Laboratory staff who fill microplates with a multichannel pipette need somewhere to draw the reagent from. It must take all the tips at once, waste little liquid at the end, and be cheap enough to throw away so that nothing carries over to the next assay. The product is a disposable 25 ml reagent reservoir: an open trough that stands on the bench.

The user takes one from a sterile bag of five, writes the reagent's name on it, fills it, draws from it many times, pours the rest back into a tube and discards it. It is carried full between finger and thumb. It is never washed or autoclaved.

| Need | Target or limit |
|---|---|
| Yearly volume | 2,000,000 |
| Pipettes | 1, 8 or 12 channels at 9 mm pitch; tip ends 1 mm across |
| Fill marks | 15 and 25 ml, within 10% |
| Liquid left in a pool 2 mm deep | 1.0 ml at most |
| Spill level | At least 5 mm above the 25 ml level |
| Size | 165 x 75 x 30 mm at most |
| Empty mass | 12 g at most |
| Tips pushed on the floor | 5 N, no damage |
| Pinch when carried | 5 N, no crease |
| Five, as bagged | 65 mm high at most; after a 40 N press, each lifts off with 5 N or less |
| Pouring | Last 10 ml into a 50 ml tube, outside stays dry |
| Writing space | 80 x 5 mm |
| Contents | Water, buffers, dilute bleach, brief ethanol; 4 to 60 °C |
| Sterilising | Irradiated in the bag, 25 kGy |
| Factory cost, before bagging | USD 0.10 at most |

## Design

**What the numbers ask for**

Twelve tips at 9 mm span 99 mm between centres, or 100 mm over their ends, so the floor must be straight for a little more than that. The liquid weighs only 0.25 N. Hands govern the strength: 5 N from the tips, 5 N from a pinch, and 40 N on a stack. At two million a year and ten cents each, resin and machine time decide most of the rest.

**A floor that gathers the last millilitre**

A flat floor 103 mm long can be only 1000 / (103 x 2) = 4.9 mm wide if a 2 mm pool is to hold 1 ml. It then spreads the last 0.3 ml to 0.6 mm deep. A V with 45 degree sides and a 2 mm keel radius holds the same 0.3 ml about 1.1 mm deep, and it guides the tips to the middle. Its 2 mm pool has a section of about 7.1 mm², so it holds about 0.75 ml.

The keel is straight for 103 mm, which leaves 1.5 mm beyond each end tip. It is undivided, so all tips share one level and any row of up to twelve fits.

**Standing a V on the bench**

A narrow-bottomed trough won't stand by itself. On a 4.9 mm foot, with the centre of mass about 12 mm up, it falls at atan(2.45 / 12) = 12 degrees. I hang the trough inside a skirt that ends in a flat flange, 150 x 67 mm. That raises the tipping angle to about 70 degrees.

The keel's underside hangs 1.9 mm above the bench. The flange therefore sits flat, and the bench stops the keel under a hard push.

**One skin, and how to make it**

| Choice | Taken | Rejected | Why |
|---|---|---|---|
| Process | Thermoforming, 0.45 mm mean wall | Injection moulding, about 0.8 mm | 22,000 mm² x 0.8 mm x 1.05 g/cm³ = 18 g, over the mass limit and nearly twice the resin |
| Sheet | High-impact polystyrene | Polypropylene | Ordinary grades turn brittle when irradiated, and it shrinks more |
| Sheet | High-impact polystyrene | PET | Denser: about 13 g at the same wall |
| Floor | V with round keel | Flat | Shallower last pool |
| Stacking | Staggered, drafted lugs | Undercut lugs | Undercuts must be stripped off the tool |

The skin has about 2.2 times the area of its footprint, so 1.0 mm sheet thins to a mean of 0.45 mm. I expect about 0.33 mm at the thinnest, on the flange.

| Piece | Material | Process | What it asks of the shape |
|---|---|---|---|
| Reservoir | White HIPS sheet | Roll-fed, plug-assisted vacuum forming on a multi-cavity aluminium tool, then die-cut | One skin, no solid bosses, draft everywhere, flat flange with round corners for the trim |

The trough is 23.7 mm deep under a 34.5 mm mouth, a ratio of 0.69, which a plug can fill without starving the keel. The skirt leans 4.5 degrees and the trough's ends at least 7.

**Marks that still release**

Above the 15 ml step the walls lean 30 degrees, then 15 degrees in a 3.5 mm collar. The steeper collar makes the mouth about 2 mm narrower and so leaves a land of about 3 mm around it.

A sloping step all round marks 15 ml; its edges lie at about 14.6 and 15.7 ml. A raised line on both long walls, centred 17.5 mm above the bench, marks 25 ml. Its flanks lie 27 degrees from the wall's surface, so the lower one keeps 3 degrees of draft.

**Stiffness where fingers go**

A plain long wall of 0.45 mm sheet would buckle easily. Four corner posts, 17.5 mm wide at the foot, stand 2.5 mm proud of the walls between them. Three ribs on each long wall stand 2 mm proud. They are 14.5 mm wide at the foot and stop short of the rim.

**Pouring clear of the flange**

The flange that steadies the reservoir gets in the way of pouring. A groove runs diagonally over each corner post, 3 mm deep at the mouth and rising at 11 degrees to a lip about 24.2 mm above the bench. The lip is 11.5 mm inside the flange's edge and 24 mm above it, so it overhangs from atan(11.5 / 24) = 26 degrees of roll. I estimate that 10 ml starts to run at about 34 degrees.

**Stacks that don't wedge**

With 4.5 degrees of draft the skirts would jam at a pitch of 0.45 / sin 4.5° = 5.7 mm. Lugs around the feet of the posts, 7.5 mm high, must stop the next shell before that.

With straight-draw lugs all alike, the next foot would overlap a ledge by only the wall less the draft: 0.45 - 7.5 x tan 1° = 0.3 mm. I therefore set the front pair 0.7 mm further out on the end walls and the back pair 0.7 mm further out on the long wall. Every second shell is packed turned end for end, and the overlap becomes 1.0 mm on all four ledges. The pitch is 7.5 mm and, at the mean wall, the skirts stay just over 0.1 mm apart. They touch wherever the wall is thicker than 7.5 x sin 4.5° = 0.59 mm, so the first formed skirts must be measured; if they are thicker, the lugs must be taller.

The skirt's foot has only a 0.15 mm blend outside, so that it lands on the ledge. A panel raised 0.75 mm on the front flange takes the handwritten name and shows the packer which way a shell faces.

**From sheet to bag**

There is nothing to assemble, and only sheet and packaging are bought. Form, cool, trim, check for pinholes and rocking, nest in fives with every second one turned, bag, box and irradiate. A multi-cavity tool can turn alternate rows, so that the stacker needs no extra motion.

**Check against the brief**

| Target | Verdict |
|---|---|
| Pipettes | Met: 103 mm of straight keel for 100 mm of tips |
| Marks | Met: 15 ml step within 5%; 25 ml line within 9% even at its edges |
| 2 mm pool | Met: about 0.75 ml |
| Spill level | Met: about 6.7 mm above 25 ml |
| Size | Met: 150 x 67 x 26 mm |
| Mass | Met: about 10 g |
| Tip push, 5 N | To be tested |
| Pinch, 5 N | To be tested, also with warm contents; the flats between ribs are the weak place, with an estimated 1 N in hand. If they crease, wider ribs must narrow them |
| Five as bagged | Height met: 26 + 4 x 7.5 = 56 mm. Parting force to be tested |
| Pouring 10 ml | To be tested; the lip overhangs before the flow starts |
| Writing space | Met: about 92 x 6 mm |
| Contents | Polystyrene resists water, buffers and dilute bleach; brief ethanol on formed, stressed walls and stiffness at 60 °C to be tested |
| Sterilising | Polystyrene suits 25 kGy; to be tested on formed pieces |
| Cost | Not costed; one piece, thin cheap sheet and no assembly serve it. Sheet with its trim waste, machine time and tooling must be priced before release |
| Volume | Suits a roll-fed, multi-cavity line |

Trade-offs, some still open:
- **Squeeze:** I estimate that the flats between the ribs start to yield at about 6 N and the ribs at 10 N. A strong robot gripper would crease the wall.
- **Packing:** shells stacked the same way round overlap by only 0.3 mm. An estimated 55 N in the middle, or half that at one end, forces them past the ledges, and then they wedge. The turning is part of the packing process. One missed turn can fail the 40 N press, so the line still needs a check that the panels alternate.
- **Pouring:** I estimate that more than about 16 ml starts to run before the lip clears the flange. A full reservoir must be emptied over a wide vessel.
- **Carrying:** with 25 ml in it, it spills from about 6 degrees of tilt along its length (6.7 mm of height over 65 mm). Carrying trials have yet to show whether that is enough; if not, the 30 mm limit leaves 4 mm for a higher rim.
- **Mass:** thinner sheet would save resin, but it would also thin the flange and weaken the grip.

design.py (build123d, millimetres) builds the pieces and their assembly, and ends with product, the parts list, where each made piece names the folder of its shop programs. Its other words: order: each copy with the way it comes from, and how far; carries: the load of its use; yearly: how many are made in a year; spec: the ratings, loads, sizes and flows of such a product.

FILE: design.py
"""Disposable 25 ml reagent reservoir: one thermoformed skin of white polystyrene."""
from math import atan2, cos, radians, sin, tan

from build123d import *


WALL = 0.45
# The formed wall is uneven, 0.33 at its thinnest, on the flange; it is drawn at its mean

# Flange, and the label panel raised on its front side
LENGTH, WIDTH, HEIGHT, FLANGE_R = 150, 67, 26, 11
PANEL_L, PANEL_W, PANEL_MARGIN, PANEL_H, PANEL_R, PANEL_DRAFT = 95, 15, 1, 1.2, 2, 40

# Skirt: four corner posts with ribbed walls recessed between them; lengths and widths at the foot
FOOT_L, FOOT_W, POST_R, DRAFT = 137, 50, 4, 4.5
RECESS, SIDE_GAP, END_GAP, GAP_SPLAY, FLANK = 2.5, 102, 15, 3.5, 35
RIB_COUNT, RIB_PITCH, RIB_FOOT, RIB_H, RIB_PROUD, RIB_SPLAY = 3, 32.5, 14.5, 23.5, 2, 5

# Stacking lugs. The front pair stands further out on the end walls, the back pair on the long wall. Every second reservoir
# is packed turned end for end, so its foot lands on four ledges, 1 mm in, at a pitch of 7.5; the walls would wedge at 5.7.
LUG_H, LUG_PROUD, LUG_R, LUG_ROOT_R = 7.5, 0.5, 0.7, 0.25
LUG_SIDE_GAP, LUG_END_GAP, LUG_SPLAY, LUG_FLANK = 119, 30, 20, 50
LUG_DRAFT, LUG_STAGGER = 1, 0.7  # drafted and staggered, since the former releases no undercut

# Trough, from the mouth down: collar, sloping walls, knee, V floor
MOUTH_L, MOUTH_W, CORNER_R = 121, 34.5, 2
COLLAR_H, COLLAR_DRAFT, SIDE_DRAFT = 3.5, 15, 30
KNEE_Z, KNEE_W, KNEE_R = 7.5, 12, 4
APEX_Z, KEEL_R, END_DRAFT, END_R = 1.5, 2, 7, 1.5
SPOUT_DEPTH, SPOUT_ANGLE, SPOUT_R, SPOUT_RISE = 3, 80, 2, 11

# Graduations: a sloping step all round at 15 ml, a raised line on both long walls at 25 ml; the spouts spill at 49 ml
STEP_Z, STEP_W, STEP_H, STEP_RUN = 14, 0.4, 0.6, 1
MARK_Z, MARK_L, MARK_W, MARK_PROUD, MARK_ROOT, MARK_FLANK = 17.5, 62, 1.4, 0.25, 0.7, 63

# Blends: upright edges, rim, roots of ribs and panel, spout edges
EDGE_R, RIM_R, ROOT_R, LIP_R = 1.5, 1, 1, 0.7
FOOT_R = 0.15  # the skirt's foot is blended tightly, so that it lands on top of a ledge
RUN_OUT = 5  # how far a feature runs on past the faces that end it


def slope(angle):
    return tan(radians(angle))


def half_mouth(size, z):
    """Half the trough's length or width at height z, above the step."""
    collar = min(HEIGHT - z, COLLAR_H)
    return size / 2 - collar * slope(COLLAR_DRAFT) - (HEIGHT - z - collar) * slope(SIDE_DRAFT)


def sharp(part, low=0.1, high=HEIGHT + 1):
    """The edges between two heights that are not yet blended."""
    normals = {}
    for face in part.faces():
        for edge in face.edges():
            if low < (middle := edge @ 0.5).Z < high:
                normals.setdefault(edge, []).append(face.normal_at(middle))
    return ShapeList(edge for edge, pair in normals.items() if pair[0].get_angle(pair[-1]) > 2)


def walls(across, lean, sunk, turn=0, z=0):
    """Places on two opposite walls, with y up the wall and z out of it."""
    return [Rot(Z=turn + side) * Pos(0, -across / 2, z) * Rot(X=90 - lean) * Pos(0, 0, -sunk) for side in (0, 180)]


# Each feature is built t below the skin's upper face: t = 0 gives that face, t = WALL the underside.
def block(length, width, height, lean, radius, t):
    """A drafted block, with round corners if it has a radius."""
    with BuildPart() as part:
        with BuildSketch():
            Rectangle(length - 2 * t / cos(radians(lean)), width - 2 * t / cos(radians(lean)))
        extrude(amount=height - t, taper=lean)
        if radius:
            fillet(sharp(part, high=height - t - 0.1), radius - t)
    return part.part


def pad(foot, height, splay, proud, flank, grow):
    """A tapered pad on a wall: a rib where it is added, a recess where it is cut."""
    low, high = foot / 2 + RUN_OUT * slope(splay), foot / 2 - height * slope(splay)
    with BuildPart() as part:
        with BuildSketch():
            Polygon((-low, -RUN_OUT), (low, -RUN_OUT), (high, height), (-high, height), align=None)
            offset(amount=grow * slope(45 - flank / 2), kind=Kind.INTERSECTION)
        extrude(amount=proud, taper=flank)
        fillet(sharp(part).filter_by(lambda edge: edge.center().Y > 0), EDGE_R + grow)
    return part.part


def skirt(t):
    with BuildPart() as part:
        add(block(FOOT_L, FOOT_W, HEIGHT, DRAFT, POST_R, t))
        for across, gap, turn in (FOOT_W, SIDE_GAP, 0), (FOOT_L, END_GAP, 90):
            recess = Rot(Y=180) * pad(gap, HEIGHT + RUN_OUT, -GAP_SPLAY, RECESS, FLANK, t)
            with Locations(*walls(across, DRAFT, t, turn)):
                add(recess, mode=Mode.SUBTRACT)
        fillet(sharp(part, high=HEIGHT - 1), EDGE_R - t)
        fillet(sharp(part), RIM_R - t)
        rib = pad(RIB_FOOT, RIB_H, RIB_SPLAY, RIB_PROUD, FLANK, -t)
        with Locations(*walls(FOOT_W, DRAFT, RECESS + t)), GridLocations(RIB_PITCH, 0, RIB_COUNT, 1):
            add(rib)
        split(bisect_by=Plane.XY)
        fillet(sharp(part), ROOT_R + t)
    return part.part


def lugs(t, end_out, side_out, half):
    """The two lugs of the front or the back half: a low block, cut away between its corners."""
    length, width = FOOT_L + 2 * (LUG_PROUD + end_out), FOOT_W + 2 * (LUG_PROUD + side_out)
    inset = t / cos(radians(LUG_DRAFT))
    with BuildPart() as part:
        with BuildSketch():
            RectangleRounded(length - 2 * inset, width - 2 * inset, POST_R + LUG_PROUD - inset)
        extrude(amount=LUG_H - t, taper=LUG_DRAFT)
        for across, gap, turn in (width, LUG_SIDE_GAP, 0), (length, LUG_END_GAP, 90):
            recess = Rot(Y=180) * pad(gap, HEIGHT, -LUG_SPLAY, RUN_OUT, LUG_FLANK, t)
            with Locations(*walls(across, LUG_DRAFT, t, turn)):
                add(recess, mode=Mode.SUBTRACT)
        ledge = sharp(part, LUG_H - 1).filter_by(GeomType.LINE)
        fillet(ledge.filter_by(Axis.X, reverse=True).filter_by(Axis.Y, reverse=True), EDGE_R - t)
        fillet(sharp(part), LUG_R - t)
        split(bisect_by=Plane.XZ, keep=half)
    return part.part


def flange(t):
    panel = block(PANEL_L, PANEL_W, PANEL_H, PANEL_DRAFT, PANEL_R, t)
    with BuildPart() as part:
        with Locations((0, (PANEL_W - WIDTH) / 2 + PANEL_MARGIN)):
            add(panel)
        fillet(sharp(part), ROOT_R - t)
        with BuildSketch(Plane.XY.offset(WALL - t)):
            RectangleRounded(LENGTH - 2 * t, WIDTH - 2 * t, FLANGE_R - t)
        extrude(amount=-WALL)
        fillet(part.faces().sort_by(SortBy.AREA)[-2].inner_wires()[0].edges(), ROOT_R + t)
    return part.part


def trough(t):
    step_x, step_y = half_mouth(MOUTH_L, STEP_Z) - STEP_W, half_mouth(MOUTH_W, STEP_Z) - STEP_W
    with BuildPart() as vee:  # the keel takes a row of 12 tips at the 9 mm pitch of ANSI/SLAS 4
        with BuildSketch(Plane.YZ) as section:
            Polygon((0, APEX_Z), (KNEE_W / 2, KNEE_Z), (step_y, STEP_Z), (-step_y, STEP_Z), (-KNEE_W / 2, KNEE_Z), align=None)
            fillet(section.vertices().group_by(Axis.Y)[1], KNEE_R)
            fillet(section.vertices().sort_by(Axis.Y)[0], KEEL_R)
            offset(amount=t, kind=Kind.INTERSECTION)
        extrude(amount=step_x + t, both=True)
        draft(vee.faces().filter_by(Axis.X), Plane.XY.offset(STEP_Z), -END_DRAFT)
        fillet(sharp(vee, high=STEP_Z - 1), END_R + t)
    grow = t / cos(radians(SIDE_DRAFT))
    with BuildPart() as part:  # step, sloping walls and collar
        for z, drop, run in (STEP_Z - t, STEP_H, STEP_RUN), (STEP_Z - t, 0, 0), (HEIGHT - COLLAR_H, 0, 0), (HEIGHT + 1, 0, 0):
            with BuildSketch(Plane.XY.offset(z - drop)):
                RectangleRounded(*[2 * (half_mouth(size, z) + grow - run) for size in (MOUTH_L, MOUTH_W)], CORNER_R + t)
        loft(ruled=True)
        fillet(sharp(part, MARK_Z, HEIGHT), EDGE_R + t)
        add(vee)
    return part.part


def spout(t):
    """A round-bottomed V groove along x that rises toward its lip."""
    apex, half = SPOUT_R - (SPOUT_R + t) / sin(radians(SPOUT_ANGLE / 2)), 2 * RUN_OUT * slope(SPOUT_ANGLE / 2)
    with BuildPart() as part:
        with BuildSketch(Plane.YZ.rotated((0, -SPOUT_RISE, 0))) as section:
            Polygon((0, apex), (half, apex + 2 * RUN_OUT), (-half, apex + 2 * RUN_OUT), align=None)
            fillet(section.vertices().sort_by(Axis.Y)[0], SPOUT_R + t)
        extrude(amount=2 * RUN_OUT, both=True)
    return part.part


def form(t):
    """The solid under the skin; form(WALL) is the shape of the forming tool."""
    groove = spout(t)
    line = block(MARK_L, MARK_W + 2 * MARK_ROOT * slope(MARK_FLANK), MARK_ROOT + MARK_PROUD, MARK_FLANK, 0, t)
    corners = [Pos(x * MOUTH_L / 2, y * MOUTH_W / 2, HEIGHT - SPOUT_DEPTH) * Rot(Z=y * (90 - 45 * x)) for x in (-1, 1) for y in (-1, 1)]
    with BuildPart() as part:
        # Skirt and lugs, blended into the flange
        add([skirt(t), lugs(t, LUG_STAGGER, 0, Keep.TOP), lugs(t, 0, LUG_STAGGER, Keep.BOTTOM)])
        fillet(sharp(part), LUG_ROOT_R + t)
        add(flange(t))
        x, y = FOOT_L / 2 + RECESS, FOOT_W / 2 + RECESS
        fillet(sharp(part, -0.1, LUG_H).filter_by_position(Axis.X, -x, x).filter_by_position(Axis.Y, -y, y), FOOT_R + t)
        # Trough, with a spout at each corner
        add(trough(t), mode=Mode.SUBTRACT)
        fillet(sharp(part, HEIGHT - 1), RIM_R - t)
        with Locations(*corners):
            add(groove, mode=Mode.SUBTRACT)
        fillet(sharp(part, MARK_Z), LIP_R - t)
        # 25 ml lines
        with Locations(*walls(-2 * half_mouth(MOUTH_W, MARK_Z), SIDE_DRAFT, MARK_ROOT, z=MARK_Z)):
            add(line)
    return part.part


def make_reservoir():
    with BuildPart() as part:
        add(form(0))
        add(form(WALL), mode=Mode.SUBTRACT)
    return part.part


if __name__ == "__main__":
    reservoir = make_reservoir()
    assembly = Compound(children=[
        Location((0, 0, 0)) * reservoir,  # Reservoir-1
    ])

GRAMS, FILL_ML, REST_ML = 10, 25, 10
TIP_N, TIP_SAG = 5, 0.15  # tips pressed on the keel, and how far it gives
PINCH_N, STACK_N = 5, 40  # a firm pinch (the ribs yield at twice that); a hand that presses on the stack
EMPTY_N, FULL_N = round(GRAMS * 0.00981, 2), round((GRAMS + FILL_ML) * 0.00981, 2)
DEPTH = round(HEIGHT - APEX_Z - KEEL_R * (1 / sin(atan2(KNEE_W / 2, KNEE_Z - APEX_Z)) - 1), 1)  # rim to keel
KEEL = [0, 0, HEIGHT - DEPTH]
PINCH = [0, -FOOT_W / 2 + RECESS - RIB_PROUD + HEIGHT / 2 * slope(DRAFT), HEIGHT / 2]  # on the middle rib
LEDGE = [FOOT_L / 2 - POST_R, FOOT_W / 2 + LUG_PROUD, LUG_H]  # on a back lug
# Degrees of roll toward a long side, one end a little low, and ml left; the lip overhangs the flange from 26 degrees
POUR = [(0, REST_ML), (34, REST_ML), (40, 6), (45, 2), (55, 0), (90, 0)]


def act(name, mate, by, curve, **rest):
    """One thing that a user does; the curve is newtons against millimetres, or against degrees of tilt for pouring."""
    return {"act": name, "mate": mate, "from": curve[0][0], "to": curve[-1][0], "grip": "Reservoir-1", "at": PINCH,
            "by": by, "curve": curve, "source": "worked", **rest}


product = {
    "name": "Disposable 25 ml reagent reservoir",
    "yearly": 2000000,
    "pieces": {"Reservoir": {"folder": "reservoir", "material": "HIPS", "finish": "white plastic"}},
    "order": [{"put": ["Reservoir-1"]}],
    "carries": [{"on": ["Reservoir-1"], "newtons": TIP_N + FULL_N - EMPTY_N}],  # the liquid, and tips that touch the keel
    "spec": {
        "size": [LENGTH, WIDTH, HEIGHT],
        "grams": GRAMS,
        "loads": [
            {"on": "Reservoir-1", "newtons": TIP_N, "way": [0, 0, -1], "at": KEEL},  # shared by 8 or 12 tips, here at one point
            {"on": "Reservoir-1", "newtons": PINCH_N, "way": [0, 1, 0], "at": PINCH},  # one finger of the pinch
            {"on": "Reservoir-1", "newtons": STACK_N / 4, "way": [0, 0, -1], "at": LEDGE},  # one lug's share
        ],
        "mates": [["Reservoir-1", "pitch 9"]],  # one undivided keel takes the whole row of tips and has no pitch of its own
        "wetted": ["Reservoir-1"],
        "meets": ["water", "ethanol", "bleach"],  # ethanol only briefly and bleach only dilute
        "range_c": [4, 60],
        "acts": [
            act("take off the stack", "nested reservoir, turned end for end", ["weight", "suction"], [[0, EMPTY_N], [1, 0.2], [5, EMPTY_N], [30, EMPTY_N]],
                source="worked; suction guessed"),
            act("set down", "bench", ["weight"], [[30, -EMPTY_N], [0, -EMPTY_N]]),
            act("lower the tips to the keel", "tip 200", ["the keel stops the tips"], [[0, 0], [DEPTH, 0], [DEPTH + TIP_SAG, TIP_N]],
                at=KEEL, hold="Reservoir-1"),
            act("carry full", "bench", ["weight", "25 ml of liquid"], [[0, FULL_N], [50, FULL_N]]),
            # The curve is the weight that the hand bears, without the wrist's torque
            act("pour off the rest over a corner", "tube 50", ["weight", "the liquid as it runs out"],
                [[tilt, round((GRAMS + ml) * 0.00981, 2)] for tilt, ml in POUR]),
            act("lift to discard", "bench", ["weight"], [[0, EMPTY_N], [50, EMPTY_N]]),
        ],
    },
}
